**Kick-off: pneumatic diaphragm valve for 1 inch chemical lines**

Builders of wet benches and chemical supply cabinets need a remote shut-off valve for acids, alkalis and ultrapure water. We will make a two-port, in-line pneumatic diaphragm valve, 6,000 a year.

- **Liquid:** HF, HCl, sulphuric acid, ammonia, peroxide and ultrapure water, 5 to 90 °C. 6 bar at 20 °C, 2 bar at 90 °C. Shell test 9 bar at 20 °C. No metal or grease may touch the liquid.
- **Function:** shuts by itself when air is lost, and stays shut with 6 bar at either port or both. Passes 60 l/min of water with at most 0.5 bar loss.
- **Air:** 4.5 to 7 bar, clean and dry, ISO 228 G1/8. Anything the actuator breathes is piped through the same thread. Air pipes may come from any of four sides.
- **Surroundings:** acid fumes, up to 60 °C. No exposed metal.
- **Line:** flared PFA tube, 25.4 mm outside, 22.2 mm bore; thread 1 7/16-12 UN; nose 28 mm diameter, 22 mm long. Supply the tube nuts, and keep the ends clean until installation.
- **Panel:** four M6 plastic screws from below, 60 mm apart along the line and 30 mm across.
- **Space, without air fittings:** 200 mm along the line with tube nuts fitted, 100 mm across, 175 mm above the panel. Mass at most 1.3 kg with nuts.
- **Use:** open or shut is visible without power. Wearing parts last 100,000 cycles and are changed with the body still in the line.

We have our own machine shop, plastics moulding and clean assembly. Regular suppliers cover sheet metal, castings, forgings, extrusions, rubber, springs, printing, coating and standard hardware.

**Design reasoning**

**What has to be held shut**

Two demands pull against each other. Without air, something must hold the passage shut against 6 bar on both sides. With air, the same force must be overcome at the low end of the supply. I size the opening for 4 bar, allowing half a bar for losses in the pilot valve and tubing.

First, the shape of the seat. A straight-through passage would need the diaphragm to travel about the full 22 mm bore, which is a lot of bending for PTFE. A poppet on a 22.2 mm round seat needs only 0.6 × 387 = 232 N against pressure from below, but its passage has to turn up through the seat and leaves a ring-shaped pocket round the stem. I choose a weir: the liquid climbs over a crest, the diaphragm moves a short way, and cutters can reach both bowls through the neck.

The diaphragm is free over 44 mm, an area of 1,520 mm². The crest is 7 mm wide with 1.5 mm edge radii, so 4 mm seals. It is dished 5.5 mm. The diaphragm is made to that dish and lifts 8 mm, so its centre ends 2.5 mm above the rim. It would only become taut near 5.5 mm above, so it bends without stretching. The open throat is about 200 mm². At 60 l/min that is 5 m/s, and two velocity heads cost about 0.25 bar.

**Springs against air**

Two nested springs close the valve. With G = 81,500 MPa their rates are 23.6 and 13.3 N/mm, together 36.9. Fitted at 46.5 mm from a free length of 75, they give 1,050 N shut and 1,350 N at full lift. As the rubber behind the diaphragm settles 0.7 mm, the shut force drops to about 1,025 N.

With 6 bar on both sides, the liquid lifts with up to 0.6 × (1,520 − 176) = 806 N. That leaves 220 N on 176 mm² of crest, or 1.2 MPa. Cold seals may hold back another 105 N and halve that. With 6 bar on one side only, about 3 MPa remains even then.

The piston runs in a 72 mm bore. Less the spindle, its area is 3,960 mm², so 4 bar gives 1,584 N. After the springs, 105 N of estimated seal friction and 90 N of estimated diaphragm pull, about 40 N is spare; at 4.5 bar it is 240 N. A 66 mm bore would give 1,324 N at 4 bar, less than the springs alone. An 84 mm bore would make the valve about 102 mm across its air bosses, over the limit.

At 7 bar the piston has 1,420 N to spare at the top. Its rim meets a sleeve on the cover, so this force goes into the cover's thread and not into the diaphragm. The sleeve's end has 414 mm² and sees 3.4 MPa, or up to 5.6 MPa when liquid at 6 bar adds its 912 N.

Height is tight too. The spindle needs a long guide, a post 27 mm tall. A flat piston above it would raise everything by 21 mm, to 177 mm. I give the piston a hollow crown that rides over the post, and the valve is 156 mm tall.

**Pressing a thin skin evenly**

The web is 0.7 mm of PTFE and cannot bridge gaps under load. Behind it lies 3 mm of EPDM, with a hood over the diaphragm's central boss, so rubber also carries the load there. A PPS compressor with eight fingers presses the rubber. The fingers slide between ribs of a fixed PVDF guide piece, which back the lifted diaphragm.

The diaphragm is lifted by a stainless stud, screwed and cross-pinned into the boss behind 2 mm of PTFE. The stud's M5 nut has 1.8 mm of float in the spindle's foot. The compressor can therefore sink into the rubber without the stud pushing on the wetted face.

**Holding the rim without metal outside**

The rim is the only seal between liquid and actuator. It is clamped on two lands, 1.4 and 1.1 mm wide, some 375 mm² in all; 2,000 N gives about 5 MPa. Four plastic M6 screws would carry 500 N each on 20 mm², a lasting 25 MPa, and they would creep. One M68 × 2 union nut puts only about 3 MPa in the neck's wall, and it lets the whole actuator come off while the body stays in the line. It needs about 0.16 × 2,000 × 0.068 = 22 N m.

The guide piece's flange stays 1 mm clear of the neck, so the nut always loads the rim and can be retightened. Eight keys stop it from twisting the diaphragm. They also let the air ports face any of eight directions, with two fingers along the weir each time.

**Materials and processes at 6,000 a year**

The liquids and the ban on metal lead to a PFA body. Its tube thread and bore are both given, and leave about 7 mm of wall. Our moulding shop keeps general PFA walls to about 4 mm, so I turn and mill the body from a pressed block. The bowls get 4 mm blends for a ball-nosed cutter. The diaphragm is turned from PTFE rod and its dry side milled.

Housing, cover, union nut and guide piece are moulded PVDF, for the fumes. A coated steel cylinder with a 3 mm wall would add about 0.3 kg and take the valve to 1.4 kg. Piston, compressor and spring plate are moulded in glass-filled PPS for stiffness. The housing's bores and the outer seal grooves of piston and guide piece are turned after moulding, so no parting line crosses them. Spindle and stud are turned 316 stainless; the springs are epoxy-coated. The flare nuts are moulded PFA, the shipping caps LDPE, the indicator red PP and the sight cap clear PSU. O-rings, washers, nuts and the pin are standard parts.

The line sits 25 mm above the panel, which leaves 2.2 mm under the ribs of the flare nuts. Their mouths stay about 8 mm outside the union nut, which fixes how far the spigots reach.

**Putting it together**

The union nut goes over the guide piece before that is spin-welded to the housing, and is then captive. Next come the spindle seal, then the spindle with floating nut and compressor from below. Washer, piston with seals, washer, lock nut and indicator follow from above, then springs, spring plate, cover and sight cap.

The cover's thread is 40 mm long so that it lets the springs down, even if someone opens the cover with the actuator still on the body. If pressure then lifts the stem, the sleeve rises with the cover, and the compressor meets the housing only at 8.5 mm. The springs are slack after 28.5 + 8.5 = 37 mm, and the last full thread lets go at 39 mm. With 27 mm of thread, about 90 N would be left there, or 90 + 8.5 × 36.9 = 404 N with the stem lifted. The upper air port opens just below the cover's thread, 2.5 mm above the piston seal's groove at full lift.

Last come the neck O-ring and the diaphragm with its stud and cushion. Air lifts the diaphragm while the actuator is set on the body and the union nut tightened.

**Check against the brief**

- *Liquid contact:* met; only PFA and PTFE are wetted.
- *Shuts without air, holds 6 bar:* met by calculation with 6 bar on one side. With 6 bar on both and cold seals only about 115 N is left on the crest, so this is to be tested, as is leakage. That is 0.65 MPa, barely above the liquid's 0.6, so the springs' tolerance has to be worked out first; if it uses up the difference, about 9 N, the piston needs a seal with less friction, since its seal is the larger and rubs most.
- *9 bar shell, 2 bar at 90 °C:* to be tested. At 9 bar with the valve open, 1,370 N of the 2,000 N clamp is used up.
- *60 l/min at 0.5 bar:* estimated 0.25 bar; to be tested.
- *Air 4.5 to 7 bar:* not yet shown at the low end; springs 3 percent too strong use up the 40 N spare at 4 bar. Their load limits must be set, and friction tested.
- *Piped breathing:* partly missed; both sides of the piston are piped through G1/8, but the small room behind the diaphragm breathes through an open 2 mm leak hole. Before release it must lead to a third G1/8 port, which also carries acid away if the web splits; its way past the union nut has to be worked out and may cost height.
- *Four directions:* met; eight are possible.
- *No exposed metal, 60 °C:* partly missed; no metal is exposed outside, but some fumes can reach the stainless stud and spindle foot through the leak hole, and the union nut is loaded above its long-term limit. Hot running is to be tested, since the piston seal's squeeze falls to an estimated 10 percent at 60 °C and 7 bar.
- *Tube and panel:* met; the noses are 28 mm across and 22 mm long, the M6 holes 60 by 30 mm apart, and nuts and end caps are supplied.
- *Space:* met as drawn; about 173 mm of 200 long with nuts, 90 of 100 across, 156 of 175 high. The two changes still to be drawn must fit too.
- *Mass:* about 1.1 kg, estimated; to be weighed.
- *Visible position:* met; the indicator rises 8 mm into the sight cap.
- *Service in the line:* met; the union nut frees the actuator, with the diaphragm and the moving seals in it.
- *100,000 cycles:* to be tested; the web's bending strain is an estimated 6 to 7 percent.

Some weak spots remain, and one must be cured before release. When the valve is shut, the springs take back an estimated two thirds of the load on the outer rim land. What remains once the PTFE has crept at 90 °C must be calculated, and the nut's torque and retightening set by it. The union nut's inner corner carries an estimated 18 to 22 MPa for years, so creep needs watching. PVDF pipe is allowed only about 16 MPa at 20 °C, and less when warm, so the nut's wall and ledge must be thickened to stay within the long-term limit at the nut's own temperature, which 90 °C liquid in the neck lifts above the 60 °C outside; this takes room beside the flare nuts and some of the 19 mm of height still free. That temperature, and the thickness it asks for, have to be worked out. The spindle seal is a plain O-ring, which costs friction. The model does not yet include two changes: it still has the open leak hole without its third port, and the union nut without the thicker wall and ledge.

design.py (build123d, millimetres) builds the pieces and their assembly, and ends with product, the parts list, where each made piece names the folder of its shop programs. Its other words: bodies: what moves as one, the first standing still; joins: how the copies of a body hold; joints: a tree, each at 0 in the pose drawn; loose: taken away before the rest moves; stops: copies that meet at the end of a range; springs: their two ends; order: each copy with the way it comes from, and how far; show: about six seconds of the product at work; beside: lies by the product; bends: pressed aside as the other moves; yearly: how many are made in a year; spec: the ratings, loads, sizes and flows of such a product.

FILE: design.py
"""Pneumatic PFA weir diaphragm valve, spring-closed, with flare ends for 1 inch tube."""
from math import atan, cos, radians, sin, tan

from build123d import *


DRAFT, BORE_DRAFT = 1, 0.5
PLAY = 0.1  # a side: the play of slip fits, and the draft of short walls
STROKE = 8

# Flare ends for PFA tube 25.4 x 22.2, thread 1 7/16-12 UN
AXIS_Z, NOSE_X = 25, 82.5
TUBE_D, TUBE_BORE, NOSE_D, NOSE_BEVEL, NOSE_R, SPIGOT_D = 25.4, 22.2, 28, 2.4, 3, 33.5
FLARE_D, FLARE_PITCH, FLARE_FROM, FLARE_TO = 36.5, 25.4 / 12, 41, 60.5
FLARE_CREST_D, FLARE_DEPTH, FLARE_ROOT_W, FLARE_TURNS = 36.4, 1.3, 0.35, 10  # class 2A
FLARE_NUT_D, FLARE_NUT_H, FLARE_NUT_THREAD, FLARE_NUT_RIBS = 43, 40, 16, 16
CAP_L, CAP_WALL, CAP_MOUTH_D, CAP_FLANGE_D, CAP_FLANGE_T = 22.5, 1, 32.5, 33.5, 3
CAP_RIB_L, CAP_GRIP = 9, 0.3

# Body
FOOT_L, FOOT_W, FOOT_R, FOOT_EDGE = 72, 44, 5, 2
MOUNT_X, MOUNT_Y, MOUNT_D, MOUNT_PITCH, MOUNT_THREAD, MOUNT_HOLE = 60, 30, 6, 1, 12, 15  # M6
NECK_D, NECK_BLEND, FLATS_W, FLATS_Z, FLATS_TOP = 63, 3, 51, 24.5, 35.5
BRACE_W, BRACE_Z, BRACE_R, BRACE_COVE, BRACE_EDGE = 11, 9, 3.5, 2, 1
UNION_D, UNION_PITCH, COVE_Z, NECK_TOP = 68, 2, 45, 59  # M68x2
SEAT_Z, RIM_D = 40, 55
MOAT_R, MOAT_D, MOAT_DEPTH = 24.5, 3, 0.5  # a round groove that leaves two sealing lands 1 wide
DISH_R, DISH_H, DISH_BLEND = 22, 5.5, 20
CREST_W, CREST_EDGE, BOWL_R, BOWL_BLEND, BORE_TIP = 7, 1.5, 21, 4, 4.5
SOCKET_D, SOCKET_Z, SOCKET_LEAD = 59, 53, 1.2
KEY_D, KEYWAY_D, KEY_R, KEY_LEAD = 4, 4.4, 27.1, 0.7

# Diaphragm, cushion, stud and compressor
WEB_T, LIP_W, LIP_BEVEL, BOSS_D, BOSS_H, BOSS_BLEND, BOSS_HOLE = 0.7, 2, 0.8, 11, 10, 2.5, 13.5
CUSHION_T, HOOD_WALL, RIM_SQUEEZE, PAD_SQUEEZE = 3, 1, 0.5, 0.3  # 70 Shore A; the springs sink the pad 0.7 further
STUD_D, STUD_PITCH, STUD_ANCHOR, TIP_D, TIP_PITCH, TIP_L, TIP_RELIEF = 6, 1, 10.5, 5, 0.8, 5.5, 1.3  # M6 and M5
PIN_D, PIN_L, PIN_DROP = 2, 10, 3
FLOAT_NUT_AF, FLOAT_NUT_H, FLOAT = 8, 4.7, 1.8
FINGERS, FINGER_W, FINGER_TOP, PAD_R, HUB_D, HUB_T, CLAW_T = 8, 4.5, 10, 12, 21, 3, 2.2

# Guide piece and union nut
FLANGE_D, FLANGE_T, GUIDE_COLLAR_D, SLOTS_TOP, RIDGE_H, VAULT_H = 65, 4, 58, 59, 0.3, 3.5
TAKE_UP = 1  # under the flange, so that the union nut loads the diaphragm's rim and can be retightened
NECK_GROOVE_D, NECK_GROOVE_W, NECK_GROOVE_Z = 55.8, 2.5, 55.3  # for an O-ring 55 x 2
LEAK_D, LEAK_Z = 2, 60.5
NUT_Z, NUT_H, NUT_D, NUT_BEVEL = 46, 22, 75, 2.5
NUT_SKIRT = 3  # unthreaded, so that the nut catches only once the keys are in
NUT_RIBS, NUT_RIB_W, NUT_RIB_H, LAND_RIBS, LAND_ANGLE = 24, 4.5, 1.1, 3, -67.5

# Housing and cover
HOUSING_Z, HOUSING_H, HOUSING_D = 69, 73, 79
PORT_Z, PORT_X, PORT_BOSS_D = (9, 30.5), 49.5, 16.5
PORT_D, PORT_PITCH, PORT_CORE, PORT_THREAD, PORT_DEPTH = 9.73, 25.4 / 28, 8.8, 9, 10.5  # ISO 228 G1/8, with a sealing face 15 across
AIR_D = 3
CYLINDER_D, FLOOR_T, FLOOR_COVE, TRACK_TOP = 72, 4.5, 5, 27
CORING_R, CORING_W, CORING_H = 36.6, 1.6, 2.4  # a groove that evens the wall under the cove
STUB_D, STUB_L, STUB_WALL = 52, 8, 3.5
POST_D, POST_BORE, POST_H = 20, 12, 27
GLAND_D, GLAND_W, GLAND_Z = 15.4, 2.7, 21
COVER_D, COVER_T = 79.5, 3
PLUG_D, PLUG_PITCH, PLUG_L = 75, 2, 40  # M75x2, long enough to let the springs down even with the stem lifted
RIBS, RIB_T, COVER_RIB_H, COVER_HUB_D, COVER_HUB_H = 18, 1.8, 8, 25, 12
SLEEVE_D, SLEEVE_BORE = 71, 65.5
SPANNER_D, SPANNER_DEPTH, SPANNER_CIRCLE = 4, 4, 49.5

# Spindle, piston, springs and indicator
SPINDLE_D, STEM_D, STEM_PITCH, STEM_L, STEM_PLAIN = POST_BORE - 0.08, 8, 1.25, 31, 6  # M8
HEAD_D, HEAD_T, SPINDLE_AF, SPINDLE_FLATS = 16, 2.5, 10, 3
NUT_SOCKET, KEY_SOCKET = (FLOAT_NUT_AF + 2 * PLAY, FLOAT_NUT_H + FLOAT), (4.1, 5)  # hexagons: across flats, depth
CHIP_ROOM = 1
WASHER_T, LOCK_NUT_H = 1.6, 9.2
PISTON_Z, PISTON_D, PISTON_T, SKIRT_H = 81, CYLINDER_D - 0.3, 4, 9
GROOVE_D, GROOVE_W = 67, 4  # for an O-ring 66.5 x 3; shallow, since the PVDF bore grows with heat and air pressure
CROWN_D, CROWN_H, RECESS_D, RECESS_H = 28, 25, 10.4, 2
SPRINGS = {"outer": (5.5, 55, 3.25, 75), "inner": (4, 38, 5, 75)}  # wire, outside, coils, free length
CENTRING_R, CENTRING_H = 20.7, 3  # a ring between the springs at each end
PLATE_D, PLATE_T = 58, 2.5
INDICATOR_D, INDICATOR_H, INDICATOR_THREAD = 12, 28, 19
SIGHT_D, SIGHT_PITCH, SIGHT_THREAD, SIGHT_H, SIGHT_WALL, SIGHT_AF = 18, 1.5, 7, 11, 2, 24  # M18x1.5

# Heights that follow, with the valve shut
STUD_Z = SEAT_Z + BOSS_H
SHANK_L = CUSHION_T - PAD_SQUEEZE + HUB_T
SPINDLE_Z = STUD_Z + SHANK_L
CLAMP_H = WEB_T + CUSHION_T - RIM_SQUEEZE
PAD_H = WEB_T + CUSHION_T - PAD_SQUEEZE
FLANGE_Z = NECK_TOP + TAKE_UP
KEYWAY_Z = SEAT_Z + CLAMP_H - TAKE_UP
CROWN_Z = PISTON_Z + CROWN_H
SHOULDER_Z = CROWN_Z - PISTON_T - WASHER_T
SPINDLE_L = SHOULDER_Z - SPINDLE_Z
COVER_Z = HOUSING_Z + HOUSING_H
SPRING_Z = PISTON_Z + PISTON_T
SPRING_L = COVER_Z - COVER_RIB_H - PLATE_T - SPRING_Z
SLEEVE_L = COVER_Z - PISTON_Z - SKIRT_H - STROKE
PORTS = [Plane((-PORT_X, 0, z), z_dir=(-1, 0, 0)) for z in PORT_Z]
ON_BASE = (Align.CENTER, Align.CENTER, Align.MIN)


def lean(height, angle=DRAFT):
    return height * tan(radians(angle))


def down_from(z):
    return Plane((0, 0, z), (1, 0, 0), (0, 0, -1))


def outline(*points):
    """A closed figure in the XZ plane; a third number rounds that corner."""
    with BuildSketch(Plane.XZ) as sketch:
        Polygon(*[point[:2] for point in points], align=None)
        for x, z, radius in (point for point in points if len(point) == 3):
            fillet(sketch.vertices().sort_by_distance((x, z))[0], radius)
    return sketch.sketch


def dish(offset):
    """The weir's crest, raised by offset: its centre, turning point and rim, and the radii between them."""
    radius = (DISH_R**2 + DISH_H**2) / (2 * DISH_H) - DISH_BLEND - offset
    angle, low = 2 * atan(DISH_H / DISH_R), offset - DISH_H
    turn = (radius * sin(angle), low + radius * (1 - cos(angle)))
    return (0, low), turn, (DISH_R, offset), radius, DISH_BLEND + offset


def dished(offset, reach, level):
    """The half section between the raised crest and a level over or under it."""
    centre, turn, rim, radius, blend = dish(offset)
    with BuildSketch(Plane.XZ) as sketch:
        with BuildLine():
            RadiusArc(centre, turn, -radius)
            RadiusArc(turn, rim, blend)
            Polyline(rim, (reach, offset), (reach, level), (0, level), centre)
        make_face()
    return sketch.sketch


def ribs(z, inner, outer, height, count=RIBS, thick=RIB_T):
    """Radial ribs that stand on the level z, or hang from it."""
    with BuildPart() as star:
        with BuildSketch(Plane.XY.offset(z) if height > 0 else down_from(z)):
            with PolarLocations((inner + outer) / 2, count):
                Rectangle(outer - inner, thick)
        extrude(amount=abs(height), taper=DRAFT)
    return star.part


def tapped_hole(d, pitch, threaded, drilled):
    core = (d - pitch) / 2
    with BuildPart() as hole:
        revolve(outline((0, 0), (d / 2, 0), (d / 2, threaded), (core, threaded), (core, drilled), (0, drilled + lean(core, 31))))
    return hole.part


def hex_socket(flats, depth):
    with BuildPart() as socket:
        with BuildSketch():
            RegularPolygon(flats / 2, 6, major_radius=False)
        extrude(amount=depth)
        Cylinder((flats + PLAY) / 2, depth + CHIP_ROOM, align=ON_BASE)
    return socket.part


def ring_rib(z, r, height):
    tip = RIB_T / 2 - lean(abs(height))
    with BuildPart() as ring:
        revolve(outline((r - RIB_T / 2, z), (r + RIB_T / 2, z), (r + tip, z + height), (r - tip, z + height)))
    return ring.part


def flank_relief():
    """Flattens one side of the neck, and leaves a brace for the weir under the flat."""
    with BuildPart() as relief:
        with Locations((0, -FOOT_W / 2, 0)):
            Box(FOOT_L, FOOT_W, FLATS_TOP, align=(Align.CENTER, Align.MAX, Align.MIN))
        with BuildSketch(Plane.XZ) as tee:
            for width, z in ((FOOT_L, FLATS_Z), (BRACE_W, BRACE_Z)):
                with Locations((0, FLATS_TOP)):
                    Rectangle(width, FLATS_TOP - z, align=(Align.CENTER, Align.MAX))
            fillet(tee.vertices().filter_by_position(Axis.X, -BRACE_W, BRACE_W).filter_by_position(Axis.Y, 0, AXIS_Z), BRACE_R)
        extrude(amount=FLATS_W / 2, mode=Mode.SUBTRACT)
        for y, radius in ((-FOOT_W / 2, BRACE_COVE), (-FLATS_W / 2, BRACE_EDGE)):
            rim = relief.edges().filter_by_position(Axis.Y, y - PLAY, y + PLAY).filter_by_position(Axis.Z, 1, AXIS_Z)
            fillet(rim.filter_by_position(Axis.X, -NECK_D / 2, NECK_D / 2), radius)
    return relief.part


def flare_groove():
    """One turn of the flare thread's 60 degree groove."""
    root, deep = FLARE_CREST_D / 2 - FLARE_DEPTH, FLARE_DEPTH + PLAY
    tip, mouth = FLARE_ROOT_W / 2, FLARE_ROOT_W / 2 + lean(deep, 30)
    with BuildPart() as groove:
        with BuildLine():
            Helix(FLARE_PITCH, FLARE_PITCH, root)
        sweep(outline((root, -tip), (root + deep, -mouth), (root + deep, mouth), (root, tip)), is_frenet=True)
    return groove.part


def flare_end(way):
    """A threaded spigot and its nose, along +X or -X."""
    spigot, flare, nose = SPIGOT_D / 2, FLARE_CREST_D / 2, NOSE_D / 2
    along, turn = Plane((0, 0, 0), (0, 0, 1), (way, 0, 0)), flare_groove()
    with BuildPart() as end:
        revolve(along * outline((0, FOOT_L / 2), (spigot, FOOT_L / 2), (spigot, FLARE_FROM), (flare, FLARE_FROM + 1.5), (flare, FLARE_TO - 1.5),
                                (spigot, FLARE_TO), (nose, FLARE_TO), (nose, NOSE_X - NOSE_BEVEL, NOSE_R), (nose - NOSE_BEVEL, NOSE_X),
                                (0, NOSE_X)), Axis.X)
        for k in range(FLARE_TURNS):
            add(along.offset(FLARE_FROM + (k - 0.5) * FLARE_PITCH) * Rot(Z=90) * turn, mode=Mode.SUBTRACT)
    return end.part


def valve_chamber():
    """The room over the sealing lands and the dished weir, with a round bowl each side; z = 0 is the lands."""
    with BuildPart() as chamber:
        with BuildSketch() as bowl:
            Circle(BOWL_R)
            with Locations((CREST_W / 2, 0)):
                Rectangle(BOWL_R, BOWL_R, align=Align.MIN, mode=Mode.INTERSECT)
            fillet(bowl.vertices().sort_by(Axis.Y)[-1], BOWL_BLEND)
        add(Rot(X=90) * revolve(axis=Axis.X, mode=Mode.PRIVATE))
        mirror(about=Plane.YZ)
        revolve(dished(0, RIM_D / 2 + PLAY, 2 * BOWL_R))
        bowls = [edge for face in chamber.faces() if face.bounding_box().min.Z < -2 * DISH_H for edge in face.edges()]
        fillet([edge for edge in bowls if bowls.count(edge) == 1 and edge.bounding_box().min.Z > -2 * DISH_H], CREST_EDGE)
        with Locations((0, 0, MOAT_D / 2 - MOAT_DEPTH)):
            Torus(MOAT_R, MOAT_D / 2)
    return chamber.part


def make_body():
    spigot, neck, union, socket, bore = SPIGOT_D / 2, NECK_D / 2, UNION_D / 2, SOCKET_D / 2, TUBE_BORE / 2
    with BuildPart() as passage:
        revolve(outline((BORE_TIP, 0), (BORE_TIP + lean(bore, 31), bore), (NOSE_X, bore), (NOSE_X, 0)), Axis.X)
        mirror(about=Plane.YZ)
    with BuildPart() as body:
        # Neck, blended into the spigots
        Cylinder(neck, COVE_Z, align=ON_BASE, rotation=(0, 0, 90))
        with Locations((0, 0, AXIS_Z)):
            Cylinder(spigot, FOOT_L, rotation=(0, 90, 0))
        fillet(body.edges().filter_by(GeomType.BSPLINE), NECK_BLEND)
        with PolarLocations(0, 2):
            add(flank_relief(), mode=Mode.SUBTRACT)
        # Threaded collar for the union nut
        with BuildSketch(Plane.XZ):
            Polygon((0, COVE_Z), (union, COVE_Z), (union, NECK_TOP - 1.3), (union - 1.3, NECK_TOP), (0, NECK_TOP), align=None)
            with Locations((neck + NECK_BLEND, COVE_Z)):
                Circle(NECK_BLEND, mode=Mode.SUBTRACT)
        revolve()
        with BuildPart() as foot:
            with BuildSketch():
                RectangleRounded(FOOT_L, FOOT_W, FOOT_R)
            extrude(amount=AXIS_Z)
            fillet(foot.edges().group_by(Axis.Z)[-1], FOOT_EDGE)
        with Locations((0, 0, AXIS_Z)):
            add([flare_end(1), flare_end(-1)])
            add(passage, mode=Mode.SUBTRACT)
        # Chamber, the O-ring's bore with the keyways below it, and mounting holes
        add(Pos(Z=SEAT_Z) * valve_chamber(), mode=Mode.SUBTRACT)
        revolve(outline((0, SOCKET_Z), (socket, SOCKET_Z), (socket, NECK_TOP - SOCKET_LEAD), (socket + SOCKET_LEAD / 2, NECK_TOP), (0, NECK_TOP)),
                mode=Mode.SUBTRACT)
        with Locations((0, 0, KEYWAY_Z)), PolarLocations(KEY_R, FINGERS, 180 / FINGERS):
            Cylinder(KEYWAY_D / 2, SOCKET_Z - KEYWAY_Z, align=ON_BASE, mode=Mode.SUBTRACT)
        with GridLocations(MOUNT_X, MOUNT_Y, 2, 2):
            add(tapped_hole(MOUNT_D, MOUNT_PITCH, MOUNT_THREAD, MOUNT_HOLE), mode=Mode.SUBTRACT)
    return body.part


def boss_on_web(level):
    """The half section under the diaphragm's dry face, down to a level."""
    with BuildSketch(Plane.XZ) as section:
        add(Plane.XZ.to_local_coords(dished(WEB_T, RIM_D / 2 - LIP_W, level)))
        with Locations((0, level)):
            Rectangle(BOSS_D / 2, BOSS_H - level, align=Align.MIN)
        fillet(section.vertices().sort_by_distance((BOSS_D / 2, WEB_T - DISH_H))[0], BOSS_BLEND)
    return section.sketch


def make_diaphragm():
    """Drawn as it lies on the weir; z = 0 is the sealing lands."""
    rim = RIM_D / 2
    with BuildPart() as diaphragm:
        revolve(boss_on_web(-2 * DISH_H))
        revolve(dished(0, rim, -2 * DISH_H), mode=Mode.SUBTRACT)
        # A solid lip, which the union nut presses on the outer land; it pens the cushion in and sets its squeeze
        revolve(outline((rim - LIP_W, 0), (rim - LIP_BEVEL, 0), (rim, LIP_BEVEL), (rim, CLAMP_H), (rim - LIP_W, CLAMP_H)))
        with Locations((0, 0, BOSS_H)):
            CounterBoreHole((STUD_D - STUD_PITCH) / 2, STUD_D / 2, STUD_ANCHOR + 1.5 * STUD_PITCH, BOSS_HOLE)
        with Locations(Plane.XZ.shift_origin((0, 0, BOSS_H - PIN_DROP))):
            Hole(PIN_D / 2)
    return diaphragm.part


def make_cushion():
    """Its hood covers the diaphragm's boss, so that the whole weir is pressed through the same thickness of rubber."""
    with BuildPart() as cushion:
        revolve(dished(WEB_T + CUSHION_T, RIM_D / 2 - LIP_W - 0.3, -DISH_H))
        with Locations((0, 0, -DISH_H)):
            Cylinder(BOSS_D / 2 + HOOD_WALL, DISH_H + BOSS_H + CUSHION_T, align=ON_BASE)
        revolve(boss_on_web(-2 * DISH_H), mode=Mode.SUBTRACT)
        Hole(STUD_D / 2 + 0.3)
    return cushion.part


def make_stud():
    """z = 0 is the top of the diaphragm's boss; the shoulder stops against the floating nut."""
    r, tip, top, bevel, relief = STUD_D / 2, TIP_D / 2, SHANK_L + TIP_L, 0.7 * STUD_PITCH, 0.7 * TIP_PITCH
    neck = SHANK_L + TIP_RELIEF
    with BuildPart() as stud:
        revolve(outline((0, -STUD_ANCHOR), (r - bevel, -STUD_ANCHOR), (r, bevel - STUD_ANCHOR), (r, SHANK_L), (tip - relief, SHANK_L),
                        (tip - relief, neck), (tip, neck), (tip, top - relief), (tip - relief, top), (0, top)))
        with Locations(Plane.XZ.shift_origin((0, 0, -PIN_DROP))):
            Hole(PIN_D / 2)
    return stud.part


def t_slot(length):
    """Takes the spindle's head and flats from -X; z = 0 is its floor."""
    with BuildPart() as slot:
        Cylinder(HEAD_D / 2 + PLAY, HEAD_T + PLAY, align=ON_BASE)
        with BuildSketch(Plane.YZ):
            Rectangle(HEAD_D + 2 * PLAY, HEAD_T + PLAY, align=(Align.CENTER, Align.MIN))
        with BuildSketch(Plane.YZ.offset(SPINDLE_D / 2 + 2 * PLAY)):
            Rectangle(SPINDLE_AF + 2 * PLAY, HEAD_T + SPINDLE_FLATS, align=(Align.CENTER, Align.MIN))
        extrude(amount=-length)
    return slot.part


def make_compressor():
    """A domed pad with eight fingers, two of them along the weir; it hangs on the spindle's head."""
    floor = SPINDLE_Z - SEAT_Z
    top = floor + HEAD_T + PLAY + CLAW_T
    with BuildPart() as compressor:
        revolve(outline((0, -DISH_H), (PAD_R, -DISH_H), (PAD_R - 0.2, PAD_H + 1), (HUB_D / 2 + 0.25, PAD_H + 2), (HUB_D / 2, top), (0, top)))
        add(ribs(-DISH_H, BOSS_D / 2, DISH_R - 0.3, FINGER_TOP + DISH_H, FINGERS, FINGER_W))
        with BuildSketch(Plane.XY.offset(-DISH_H)):
            Circle(BOSS_D / 2 + HOOD_WALL + 1)
        extrude(amount=floor - HUB_T + DISH_H, taper=BORE_DRAFT, mode=Mode.SUBTRACT)
        Hole(STUD_D / 2 + 2 * PLAY)
        add(Pos(Z=floor) * t_slot(HUB_D), mode=Mode.SUBTRACT)
        revolve(dished(PAD_H, RIM_D / 2, -2 * DISH_H).rotate(Axis.Z, 180 / FINGERS), mode=Mode.SUBTRACT)
    return compressor.part


def guide_moulding():
    """Clamps the diaphragm's rim, backs the open diaphragm and guides the compressor; z = 0 is under the flange."""
    face, step, slots, top = (z - FLANGE_Z for z in (SEAT_Z + CLAMP_H, SOCKET_Z + TAKE_UP, SLOTS_TOP, HOUSING_Z))
    rim, socket, flange, collar, inner = RIM_D / 2, SOCKET_D / 2 - 2 * PLAY, FLANGE_D / 2, GUIDE_COLLAR_D / 2, PAD_R + 0.5
    ridge = ((DISH_R + 0.4, face - RIDGE_H), (MOAT_R - 1, face - RIDGE_H), (MOAT_R - 0.5, face))  # opposite the inner land
    with BuildPart() as key:
        Cone(KEY_D / 2 - PLAY, KEY_D / 2, step - face, align=ON_BASE, rotation=(0, 0, 180))
        chamfer(key.edges().sort_by(Axis.Z)[0], KEY_LEAD)
    with BuildPart() as guide:
        revolve(outline((inner, face + VAULT_H, 1), (DISH_R - 1.5, face + 0.6), *ridge, (rim - PLAY, face), (rim, step), (socket, step),
                        (socket + PLAY, 0), (flange, 0), (flange - PLAY, FLANGE_T), (collar, FLANGE_T), (collar - PLAY, top),
                        (STUB_D / 2, top, 1.5), (STUB_D / 2 - lean(top - slots), slots), (inner + lean(slots - face), slots)))
        # Keys that set two fingers along the weir, and bear the union nut's friction
        with Locations((0, 0, face)), PolarLocations(KEY_R, FINGERS, 180 / FINGERS):
            add(key)
        # Slots for the fingers, and cores in the wedges between them
        with BuildSketch(down_from(slots)):
            with PolarLocations(DISH_R, FINGERS):
                Rectangle(DISH_R - PAD_R + 1, FINGER_W + 0.6, align=(Align.MAX, Align.CENTER))
        extrude(amount=slots - face + RIDGE_H, taper=BORE_DRAFT, mode=Mode.SUBTRACT)
        with BuildSketch(down_from(slots)):
            with PolarLocations(DISH_R - 1.5, FINGERS, 180 / FINGERS):
                Trapezoid(10.5, 9, 90 - 180 / FINGERS, rotation=90)
            with PolarLocations(DISH_R + 1, FINGERS):
                Rectangle(4, FINGER_W)
        extrude(amount=slots - face - 4, taper=DRAFT, mode=Mode.SUBTRACT)
        # Leak hole, and its groove out under the union nut
        with BuildSketch(down_from(top)):
            with Locations((0, -flange)):
                Rectangle(2 * LEAK_D, 2 * (flange - collar + 0.8))
        extrude(amount=top - slots, taper=DRAFT, mode=Mode.SUBTRACT)
        with Locations((0, rim, LEAK_Z - FLANGE_Z)):
            Cylinder(LEAK_D / 2, 2 * (rim - DISH_R), rotation=(90, 0, 0), mode=Mode.SUBTRACT)
    return guide.part


def make_guide():
    with BuildPart() as guide:
        add(guide_moulding())
        with BuildSketch(Plane.XY.offset(NECK_GROOVE_Z - FLANGE_Z)):
            Circle(SOCKET_D / 2)
            Circle(NECK_GROOVE_D / 2, mode=Mode.SUBTRACT)
        extrude(amount=NECK_GROOVE_W, mode=Mode.SUBTRACT)
    return guide.part


def make_union_nut():
    r, ledge, bore, step = NUT_D / 2, FLANGE_Z + FLANGE_T - NUT_Z, GUIDE_COLLAR_D / 2 + 0.3, 360 / NUT_RIBS
    with BuildPart() as nut:
        with BuildSketch():
            Circle(r)
        extrude(amount=NUT_H, taper=BORE_DRAFT)
        # Grip ribs, left out over a smooth land
        with BuildSketch():
            with PolarLocations(r, NUT_RIBS - LAND_RIBS, LAND_ANGLE + step * (LAND_RIBS + 1) / 2, 360 - step * LAND_RIBS):
                Trapezoid(NUT_RIB_W + 1, 2 * NUT_RIB_H, 70, rotation=-90)
        extrude(amount=NUT_H, taper=BORE_DRAFT)
        revolve(outline((r - NUT_BEVEL, NUT_H), (r + NUT_BEVEL, NUT_H), (r + NUT_BEVEL, NUT_H - 2 * NUT_BEVEL)), mode=Mode.SUBTRACT)
        revolve(outline((0, 0), (UNION_D / 2 + 0.7, 0), (UNION_D / 2 + 0.3, NUT_SKIRT - 0.3), (UNION_D / 2, NUT_SKIRT), (UNION_D / 2, ledge, 1.5),
                        (bore, ledge), (bore + PLAY, NUT_H), (0, NUT_H)), mode=Mode.SUBTRACT)
    return nut.part


def housing_moulding():
    bore, post, stub = CYLINDER_D / 2, POST_D / 2, STUB_D / 2
    core, thread_z = (PLUG_D - PLUG_PITCH) / 2, HOUSING_H - PLUG_L - PLUG_PITCH
    with BuildPart() as housing:
        Cone(HOUSING_D / 2, HOUSING_D / 2 + lean(HOUSING_H, BORE_DRAFT), HOUSING_H, align=ON_BASE)
        fillet(housing.edges().sort_by(Axis.Z)[0], 2)
        with BuildSketch(*[port.offset(bore - PORT_X) for port in PORTS]):
            Circle(PORT_BOSS_D / 2)
        extrude(amount=PORT_X - bore, taper=DRAFT)
        fillet(housing.edges().group_by(Axis.X)[0], 0.5)
        # Cylinder with a coved floor; over the seal's track it is relieved, so that the seal clears the vent hole
        revolve(outline((0, FLOOR_T), (bore, FLOOR_T, FLOOR_COVE), (bore, TRACK_TOP), (core, TRACK_TOP + 2), (core, thread_z),
                        (PLUG_D / 2, thread_z), (PLUG_D / 2, HOUSING_H), (0, HOUSING_H)), mode=Mode.SUBTRACT)
        revolve(outline((CORING_R - CORING_W / 2, 0), (CORING_R + CORING_W / 2, 0), (CORING_R + CORING_W / 2 - PLAY, CORING_H, 0.6),
                        (CORING_R - CORING_W / 2 + PLAY, CORING_H, 0.6)), mode=Mode.SUBTRACT)
        # Spindle post, and the ribbed taper stub that is spin-welded into the guide piece
        Cone(post, post - lean(POST_H, BORE_DRAFT), POST_H, align=ON_BASE)
        revolve(outline((stub - STUB_WALL, 0), (stub, 1), (stub + 2, 0), (stub, 0, 1), (stub - lean(STUB_L - 1), 1 - STUB_L),
                        (stub - 1, -STUB_L), (stub - STUB_WALL + lean(STUB_L), -STUB_L)))
        add(ring_rib(0, HUB_D / 2 + 2, -STUB_L))
        add(ribs(0, HUB_D / 2 + 2, stub - 2, -STUB_L))
    return housing.part


def make_housing():
    with BuildPart() as housing:
        add(housing_moulding())
        Hole(POST_BORE / 2)
        with Locations((0, 0, GLAND_Z)):
            Cylinder(GLAND_D / 2, GLAND_W, align=ON_BASE, mode=Mode.SUBTRACT)
        # The lower port opens the valve, the upper one vents the springs
        with Locations(*PORTS):
            CounterBoreHole(PORT_CORE / 2, PORT_D / 2, PORT_THREAD, PORT_DEPTH)
            Hole(AIR_D / 2, PORT_X - CYLINDER_D / 2 + 1)
    return housing.part


def make_cover():
    """z = 0 sits on the housing's rim."""
    plug, hub, bore = PLUG_D / 2, COVER_HUB_D / 2, SIGHT_D / 2
    sleeve, hollow, taper = SLEEVE_D / 2, SLEEVE_BORE / 2, lean(SLEEVE_L - PLUG_L)
    with BuildPart() as cover:
        Cone(COVER_D / 2, COVER_D / 2 - lean(COVER_T), COVER_T, align=ON_BASE)
        fillet(cover.edges().sort_by(Axis.Z)[-1], 2)
        # Threaded plug, which runs on as a sleeve to stop the piston at its rim
        revolve(outline((hollow, 0), (plug, 0), (plug, 1 - PLUG_L), (sleeve, -1 - PLUG_L), (sleeve - taper, -SLEEVE_L),
                        (hollow + lean(SLEEVE_L), -SLEEVE_L)))
        # A hub that centres the spring plate, and ribs and rings that turn on it
        revolve(outline((0, 0), (hub, 0), (hub - lean(COVER_HUB_H), -COVER_HUB_H, 1.5), (0, -COVER_HUB_H)))
        add(ribs(0, hub - 1, hollow + 1, -COVER_RIB_H))
        for wire, outside, *_ in SPRINGS.values():
            add(ring_rib(0, (outside - wire) / 2, -COVER_RIB_H))
        # Blind holes for a pin spanner
        with BuildSketch(down_from(0)):
            with PolarLocations(SPANNER_CIRCLE / 2, 2):
                Circle(SPANNER_D / 2 + RIB_T)
        extrude(amount=SPANNER_DEPTH + RIB_T - COVER_T, taper=DRAFT)
        with Locations((0, 0, COVER_T)), PolarLocations(SPANNER_CIRCLE / 2, 2):
            Hole(SPANNER_D / 2, SPANNER_DEPTH)
        # Thread and seal recess for the sight cap
        revolve(outline((0, COVER_T), (bore + 2, COVER_T), (bore + 2, COVER_T - 1.15), (bore, COVER_T - 1.15), (bore, 1 - SIGHT_THREAD),
                        (bore + lean(COVER_HUB_H), -COVER_HUB_H), (0, -COVER_HUB_H)), mode=Mode.SUBTRACT)
    return cover.part


def make_spring_plate():
    """Stands still on the springs while the cover is screwed down on its greased back; z = 0 is the springs' seat."""
    with BuildPart() as plate:
        Cylinder(PLATE_D / 2, PLATE_T, align=ON_BASE)
        Hole(COVER_HUB_D / 2 + 0.3)
        add(ring_rib(0, CENTRING_R, -CENTRING_H))
    return plate.part


def make_spindle():
    with BuildPart() as spindle:
        Cylinder(SPINDLE_D / 2, SPINDLE_L, align=ON_BASE)
        chamfer(spindle.edges().sort_by(Axis.Z)[-1], 0.5, 1.5, reference=spindle.faces().sort_by(Axis.Z)[-1])
        Cylinder(STEM_D / 2, SPINDLE_L + STEM_L, align=ON_BASE)
        chamfer(spindle.edges().sort_by(Axis.Z)[-1], 0.9)
        # The head carries the compressor, and the flats key the two together
        Cylinder(HEAD_D / 2, HEAD_T, align=ON_BASE)
        with Locations((0, 0, HEAD_T)), GridLocations(0, SPINDLE_AF + 2, 1, 2):
            Box(SPINDLE_D, 2, SPINDLE_FLATS, align=ON_BASE, mode=Mode.SUBTRACT)
        # The stud's nut floats in the foot, so that the stud only lifts; a hex key in the top holds against the piston nut
        add([hex_socket(*NUT_SOCKET), down_from(SPINDLE_L + STEM_L) * hex_socket(*KEY_SOCKET)], mode=Mode.SUBTRACT)
    return spindle.part


def make_piston():
    """A ribbed cup whose crown rides over the spindle post."""
    r, crown, roof = PISTON_D / 2, CROWN_D / 2, CROWN_H - PISTON_T
    skirt, hollow = GROOVE_D / 2 - 2, POST_D / 2 + 1
    with BuildPart() as piston:
        revolve(outline((0, roof), (hollow, roof, 1.5), (hollow + lean(roof), 0), (r, 0), (r, SKIRT_H), (skirt + PLAY, SKIRT_H),
                        (skirt, PISTON_T, 1), (crown + lean(roof), PISTON_T, 0.6), (crown, CROWN_H, 1), (0, CROWN_H)))
        add(ring_rib(PISTON_T, CENTRING_R, CENTRING_H))
        add(ribs(0, hollow + 1, skirt + 1, -PISTON_T))
        chamfer(piston.edges().filter_by(GeomType.CIRCLE).group_by(SortBy.RADIUS)[-1].sort_by(Axis.Z)[0], 0.5)
        with BuildSketch(Plane.XY.offset(SKIRT_H / 2)):
            Circle(CYLINDER_D / 2)
            Circle(GROOVE_D / 2, mode=Mode.SUBTRACT)
        extrude(amount=GROOVE_W / 2, both=True, mode=Mode.SUBTRACT)
        with Locations((0, 0, CROWN_H)):
            CounterBoreHole(STEM_D / 2 + PLAY, RECESS_D / 2, RECESS_H, PISTON_T)
    return piston.part


def make_indicator():
    r, bore = INDICATOR_D / 2, STEM_D / 2
    with BuildPart() as indicator:
        Cone(r, r - lean(INDICATOR_H), INDICATOR_H, align=ON_BASE)
        fillet(indicator.edges().sort_by(Axis.Z)[-1], 1.5)
        revolve(outline((0, 0), (bore, 0), (bore, INDICATOR_THREAD), (bore - 0.7, INDICATOR_THREAD + 1), (bore - 1, INDICATOR_H - 2),
                        (0, INDICATOR_H - 2)), mode=Mode.SUBTRACT)
    return indicator.part


def make_sight_cap():
    r = SIGHT_D / 2
    with BuildPart() as cap:
        revolve(outline((0, -SIGHT_THREAD), (r - 0.8, -SIGHT_THREAD), (r, 0.8 - SIGHT_THREAD), (r, 0), (r - lean(SIGHT_H), SIGHT_H), (0, SIGHT_H)))
        fillet(cap.edges().sort_by(Axis.Z)[-1], SIGHT_WALL)
        with BuildSketch():
            RegularPolygon(SIGHT_AF / 2, 6, major_radius=False, rotation=30)
        extrude(amount=3, taper=DRAFT)
        with BuildSketch(Plane.XY.offset(-SIGHT_THREAD)):
            Circle(r - SIGHT_WALL - 0.3)
        extrude(amount=SIGHT_THREAD + SIGHT_H - SIGHT_WALL, taper=DRAFT, mode=Mode.SUBTRACT)
    return cap.part


def make_flare_nut():
    """Pinches the flared tube on the nose's bevel; z = 0 is the tube end."""
    r, hole, thread_z = FLARE_NUT_D / 2, TUBE_D / 2 + 0.2, FLARE_NUT_H - FLARE_NUT_THREAD
    flared = (NOSE_D + TUBE_D - TUBE_BORE) / 2 + 0.4
    with BuildPart() as nut:
        revolve(outline((0, 0), (r - 5, 0), (r - 1.5, 3.5, 3), (r, FLARE_NUT_H), (0, FLARE_NUT_H)))
        with BuildSketch(down_from(FLARE_NUT_H)):
            with PolarLocations(r - 1.5, FLARE_NUT_RIBS):
                Circle(2.8)
        extrude(amount=FLARE_NUT_H - 6, taper=2)
        revolve(outline((0, 0), (hole, 0), (hole, 3), (flared, 3 + flared - hole), (flared + 0.8, thread_z), (FLARE_D / 2, thread_z),
                        (FLARE_D / 2, FLARE_NUT_H), (0, FLARE_NUT_H)), mode=Mode.SUBTRACT)
    return nut.part


def make_shipping_cap():
    """z = 0 lies on the nose's tip."""
    r, mouth, flange_z = NOSE_D / 2, CAP_WALL - CAP_L, CAP_WALL - CAP_FLANGE_T
    with BuildPart() as cap:
        revolve(outline((0, 0), (r, 0), (CAP_MOUTH_D / 2 - CAP_WALL, mouth), (CAP_MOUTH_D / 2, mouth), (r + CAP_WALL, flange_z),
                        (CAP_FLANGE_D / 2, flange_z, 0.6), (CAP_FLANGE_D / 2, CAP_WALL, 0.6), (0, CAP_WALL)))
        # Three ribs grip the nose, and the thin sleeve gives between them
        add(ribs(0, r - CAP_GRIP, r + 0.9, -CAP_RIB_L, 3, 1))
    return cap.part


def make_spring(which):
    wire, outside, *_ = SPRINGS[which]
    with BuildPart() as spring:
        Cylinder(outside / 2, SPRING_L, align=ON_BASE)
        Hole(outside / 2 - wire)
    return spring.part


def make_o_ring(bore, cord):
    with BuildPart() as ring:
        Torus((bore + cord) / 2, cord / 2)
    return ring.part


def make_washer():
    with BuildPart() as washer:
        Cylinder(8, WASHER_T, align=ON_BASE)
        Hole(4.2)
    return washer.part


def make_nut(d, flats, height, over_insert=0):
    with BuildPart() as nut:
        with BuildSketch():
            RegularPolygon(flats / 2, 6, major_radius=False)
        extrude(amount=height)
        if over_insert:
            Cylinder(flats / 2 - 0.5, over_insert, align=ON_BASE)
        Hole(d / 2)
    return nut.part


def make_pin():
    with BuildPart() as pin:
        Cylinder(PIN_D / 2, PIN_L, align=ON_BASE)
    return pin.part


def thread(male, d, pitch, start, end):
    start, end = ([0, 0, p] if isinstance(p, (int, float)) else p for p in (start, end))
    return {"male": male, "d": d, "pitch": round(pitch, 3), "from": start, "to": end}


THREADS = {
    "body": [thread(True, UNION_D, UNION_PITCH, COVE_Z + NECK_BLEND, NECK_TOP),
             *[thread(False, MOUNT_D, MOUNT_PITCH, [x, y, 0], [x, y, MOUNT_THREAD])
               for x in (-MOUNT_X / 2, MOUNT_X / 2) for y in (-MOUNT_Y / 2, MOUNT_Y / 2)]],
    "diaphragm": [thread(False, STUD_D, STUD_PITCH, BOSS_H, BOSS_H - STUD_ANCHOR - 1.5 * STUD_PITCH)],
    "stud": [thread(True, STUD_D, STUD_PITCH, -STUD_ANCHOR, STUD_PITCH), thread(True, TIP_D, TIP_PITCH, SHANK_L, SHANK_L + TIP_L)],
    "union_nut": [thread(False, UNION_D, UNION_PITCH, NUT_SKIRT, FLANGE_Z + FLANGE_T / 2 - NUT_Z)],
    "housing": [thread(False, PLUG_D, PLUG_PITCH, HOUSING_H, HOUSING_H - PLUG_L - PLUG_PITCH),
                *[thread(False, PORT_D, PORT_PITCH, [-PORT_X, 0, z], [PORT_THREAD - PORT_X, 0, z]) for z in PORT_Z]],
    "cover": [thread(True, PLUG_D, PLUG_PITCH, -PLUG_L, 0), thread(False, SIGHT_D, SIGHT_PITCH, COVER_T, 1 - SIGHT_THREAD)],
    "spindle": [thread(True, STEM_D, STEM_PITCH, SPINDLE_L + STEM_PLAIN, SPINDLE_L + STEM_L)],
    "indicator": [thread(False, STEM_D, STEM_PITCH, 0, INDICATOR_THREAD)],
    "sight_cap": [thread(True, SIGHT_D, SIGHT_PITCH, -SIGHT_THREAD, 0)],
    "flare_nut": [thread(False, FLARE_D, FLARE_PITCH, FLARE_NUT_H, FLARE_NUT_H - FLARE_NUT_THREAD)],
}


def made(folder, material, finish, **more):
    return {"folder": folder, "material": material, "finish": finish, "threads": THREADS.get(folder, []), **more}


if __name__ == "__main__":
    washer, shipping_cap, flare_nut = make_washer(), make_shipping_cap(), make_flare_nut()
    assembly = Compound(children=[
        Location((0, 0, 0)) * make_body(),  # Body-1
        Location((0, 0, SEAT_Z)) * make_diaphragm(),  # Diaphragm-1
        Location((0, 0, SEAT_Z)) * make_cushion(),  # Backing cushion-1
        Location((0, 0, STUD_Z)) * make_stud(),  # Stud-1
        Location((0, PIN_L / 2, STUD_Z - PIN_DROP), (90, 0, 0)) * make_pin(),  # Stud pin-1
        Location((0, 0, SPINDLE_Z)) * make_nut(TIP_D, FLOAT_NUT_AF, FLOAT_NUT_H),  # Floating nut-1
        Location((0, 0, SEAT_Z)) * make_compressor(),  # Compressor-1
        Location((0, 0, FLANGE_Z)) * make_guide(),  # Guide piece-1
        Location((0, 0, NECK_GROOVE_Z + NECK_GROOVE_W / 2)) * make_o_ring(55, 2),  # Neck O-ring-1
        Location((0, 0, NUT_Z)) * make_union_nut(),  # Union nut-1
        Location((0, 0, HOUSING_Z)) * make_housing(),  # Housing-1
        Location((0, 0, HOUSING_Z + GLAND_Z + GLAND_W / 2)) * make_o_ring(POST_BORE, 2),  # Spindle seal-1
        Location((0, 0, SPINDLE_Z)) * make_spindle(),  # Spindle-1
        *[Location((0, 0, z)) * washer for z in (SHOULDER_Z, CROWN_Z)],  # Washer
        Location((0, 0, PISTON_Z)) * make_piston(),  # Piston-1
        Location((0, 0, PISTON_Z + SKIRT_H / 2)) * make_o_ring(66.5, 3),  # Piston seal-1
        Location((0, 0, CROWN_Z - RECESS_H / 2)) * make_o_ring(STEM_D, 1.5),  # Small O-ring-1
        Location((0, 0, CROWN_Z + WASHER_T)) * make_nut(STEM_D, 13, 6.8, LOCK_NUT_H),  # Piston nut-1
        Location((0, 0, CROWN_Z + WASHER_T + LOCK_NUT_H)) * make_indicator(),  # Indicator-1
        Location((0, 0, SPRING_Z)) * make_spring("outer"),  # Outer spring-1
        Location((0, 0, SPRING_Z)) * make_spring("inner"),  # Inner spring-1
        Location((0, 0, SPRING_Z + SPRING_L)) * make_spring_plate(),  # Spring plate-1
        Location((0, 0, COVER_Z)) * make_cover(),  # Cover-1
        Location((0, 0, COVER_Z + COVER_T - 0.6)) * make_o_ring(SIGHT_D, 1.5),  # Cap O-ring-1
        Location((0, 0, COVER_Z + COVER_T)) * make_sight_cap(),  # Sight cap-1
        *[Location((s * NOSE_X, 0, AXIS_Z), (0, s * 90, 0)) * shipping_cap for s in (1, -1)],  # Shipping cap
        *[Location((x, 70, 0)) * flare_nut for x in (-90, -40)],  # Flare nut
    ])

WHITE, MILKY = "#f1eee4 plastic", "#cfdaea plastic"  # PFA and the LDPE caps are translucent
product = {
    "name": "Pneumatic PFA diaphragm valve",
    "yearly": 6000,
    "pieces": {
        "Body": made("body", "PFA", MILKY),
        "Diaphragm": made("diaphragm", "PTFE", "white plastic", flexible=True),
        "Backing cushion": made("cushion", "rubber EPDM", "black rubber"),
        "Stud": made("stud", "stainless steel 316", "stainless steel"),
        "Compressor": made("compressor", "PPS-GF40", "black plastic"),
        "Guide piece": made("guide", "PVDF", WHITE),
        "Union nut": made("union_nut", "PVDF", WHITE),
        "Housing": made("housing", "PVDF", WHITE),
        "Cover": made("cover", "PVDF", WHITE),
        "Spindle": made("spindle", "stainless steel 316", "stainless steel"),
        "Piston": made("piston", "PPS-GF40", "black plastic"),
        "Outer spring": made("outer_spring", "spring steel", "dark grey paint"),
        "Inner spring": made("inner_spring", "spring steel", "dark grey paint"),
        "Spring plate": made("spring_plate", "PPS-GF40", "black plastic"),
        "Indicator": made("indicator", "PP", "#d8261c plastic"),
        "Sight cap": made("sight_cap", "PSU", "clear"),
        "Flare nut": made("flare_nut", "PFA", MILKY),
        "Shipping cap": made("shipping_cap", "LDPE", "#bcd4f2 plastic", flexible=True),
        "Neck O-ring": {"bought": "ORING 55x2", "material": "rubber FKM"},
        "Spindle seal": {"bought": "ORING 12x2", "material": "rubber FKM"},
        "Piston seal": {"bought": "ORING 66.5x3", "material": "rubber FKM"},
        "Small O-ring": {"bought": "ORING 8x1.5", "material": "rubber FKM"},
        "Cap O-ring": {"bought": "ORING 18x1.5", "material": "rubber FKM"},
        "Washer": {"bought": "ISO7089 M8", "material": "stainless steel 316", "finish": "stainless steel"},
        "Piston nut": {"bought": "ISO7040 M8", "material": "stainless steel 316", "finish": "stainless steel"},
        "Floating nut": {"bought": "ISO4032 M5", "material": "stainless steel 316", "finish": "stainless steel"},
        "Stud pin": {"bought": "ISO2338 2x10", "material": "stainless steel 316", "finish": "stainless steel"},
    },
    # The spin weld stops with the air ports in line with two finger slots; stub and bore are drawn as welded
    "joins": [["Guide piece-1", "Housing-1", "weld"], ["Stud pin-1", "Stud-1", "press"]],
    # Diaphragm and cushion bend as one: their rims stay with the frame and their middles rise with the stem
    "bodies": {
        "frame": ["Body-1"],
        "stem": ["Spindle-1", "Stud-1", "Stud pin-1", "Floating nut-1", "Compressor-1", "Diaphragm-1", "Washer-1", "Washer-2", "Piston-1",
                 "Piston seal-1", "Small O-ring-1", "Piston nut-1", "Indicator-1"],
        "outlet cap": ["Shipping cap-1"],
        "inlet cap": ["Shipping cap-2"],
    },
    "joints": [
        {"name": "lift", "type": "slide", "on": "frame", "moves": "stem", "at": [0, 0, HOUSING_Z], "axis": [0, 0, 1], "range": [0, STROKE]},
        *[{"name": f"uncap {end}", "type": "slide", "on": "frame", "moves": f"{end} cap", "at": [s * NOSE_X, 0, AXIS_Z], "axis": [s, 0, 0],
           "range": [0, 35], "loose": True} for end, s in (("outlet", 1), ("inlet", -1))],
    ],
    "stops": [{"joint": "lift", "at": 0, "between": ["Diaphragm-1", "Body-1"]},
              {"joint": "lift", "at": STROKE, "between": ["Piston-1", "Cover-1"]}],
    # The guide piece holds the rim down, while the diaphragm's middle rises and bends the cushion with it
    "bends": [["Diaphragm-1", "Guide piece-1"], ["Backing cushion-1", "Diaphragm-1"]],
    "springs": [{"copy": copy, "from": ["stem", [0, 0, SPRING_Z]], "to": ["frame", [0, 0, SPRING_Z + SPRING_L]]}
                for copy in ("Outer spring-1", "Inner spring-1")],
    # Threaded pieces are screwed home, O-rings are stretched or folded in, a sleeve leads them over the stem's thread,
    # and air lifts the diaphragm while the union nut is tightened; all are listed as straight moves
    "order": [
        {"put": ["Body-1"]},
        {"group": "actuator", "steps": [
            {"put": ["Housing-1"]},
            {"put": ["Union nut-1"], "from": [0, 0, -1], "travel": 20},
            {"put": ["Guide piece-1"], "from": [0, 0, -1], "travel": 30},
            {"put": ["Spindle seal-1"], "from": [0, 0, 1], "travel": 60},
            {"group": "spindle", "steps": [
                {"put": ["Spindle-1"]},
                {"put": ["Floating nut-1"], "from": [0, 0, -1], "travel": 10},
                {"put": ["Compressor-1"], "from": [1, 0, 0], "travel": 35}]},
            {"put": ["@spindle"], "from": [0, 0, -1], "travel": 90},
            {"put": ["Washer-1"], "from": [0, 0, 1], "travel": 50},
            {"group": "piston", "steps": [
                {"put": ["Piston-1"]},
                {"put": ["Piston seal-1", "Small O-ring-1"], "from": [0, 0, 1], "travel": 30}]},
            {"put": ["@piston"], "from": [0, 0, 1], "travel": 75},
            {"put": ["Washer-2"], "from": [0, 0, 1], "travel": 45},
            {"put": ["Piston nut-1"], "from": [0, 0, 1], "travel": 45},
            {"put": ["Indicator-1"], "from": [0, 0, 1], "travel": 35},
            {"put": ["Outer spring-1", "Inner spring-1"], "from": [0, 0, 1], "travel": 70},
            {"put": ["Spring plate-1"], "from": [0, 0, 1], "travel": 20},
            {"put": ["Cover-1"], "from": [0, 0, 1], "travel": 50},
            {"put": ["Cap O-ring-1"], "from": [0, 0, 1], "travel": 10},
            {"put": ["Sight cap-1"], "from": [0, 0, 1], "travel": 15},
            {"put": ["Neck O-ring-1"], "from": [0, 0, -1], "travel": 25},
            {"group": "diaphragm", "steps": [
                {"put": ["Diaphragm-1"]},
                {"put": ["Stud-1"], "from": [0, 0, 1], "travel": 15},
                {"put": ["Stud pin-1"], "from": [0, -1, 0], "travel": 35},
                {"put": ["Backing cushion-1"], "from": [0, 0, 1], "travel": 30}]},
            {"put": ["@diaphragm"], "from": [0, 0, -1], "travel": 30}]},
        {"put": ["@actuator"], "from": [0, 0, 1], "travel": 35},
        {"put": ["Shipping cap-1"], "from": [1, 0, 0], "travel": 30},
        {"put": ["Shipping cap-2"], "from": [-1, 0, 0], "travel": 30},
        {"put": ["Flare nut-1", "Flare nut-2"], "from": [0, 0, 1], "travel": 20},
    ],
    "beside": ["Flare nut-1", "Flare nut-2"],
    "show": [{"move": {"uncap outlet": 35, "uncap inlet": 35}, "seconds": 1.5},
             *[{"move": {"lift": lift}, "seconds": 1.1} for lift in (STROKE, 0, STROKE, 0)]],
    "spec": {
        # 6 bar holds at room temperature and falls to about 2 bar with liquid at 90 C; the actuator stays under 60 C
        "bar": 6, "range_c": [5, 90], "wetted": ["Body-1", "Diaphragm-1"], "meets": ["HF", "HCl", "H2SO4", "NH4OH", "H2O2", "ultrapure water"],
        "mates": [*[["Housing-1", "G1/8", [-PORT_X, 0, HOUSING_Z + z], [-1, 0, 0]] for z in PORT_Z],
                  *[["Body-1", "flare 1 inch, 1 7/16-12 UN", [s * NOSE_X, 0, AXIS_Z], [s, 0, 0]] for s in (1, -1)],
                  ["Body-1", "M6"]],
        "flows": [{"of": "ultrapure water", "bar": 6, "in": [3 - NOSE_X, 0, AXIS_Z], "out": [NOSE_X - 3, 0, AXIS_Z],
                   "open": {"lift": STROKE}, "shut": {"lift": 0}, "bore": 16}],  # by area: the throat is a slot 44 x 8 of 200 mm2
        "work": [{"drive": "lift", "by": "fluid", "out": "lift", "travel": STROKE, "rated": 1580}],  # 4 bar under the piston
        "loads": [{"in": "Body-1", "bar": 6}, {"in": "Housing-1", "bar": 7}],  # the housing under the piston only
    },
}
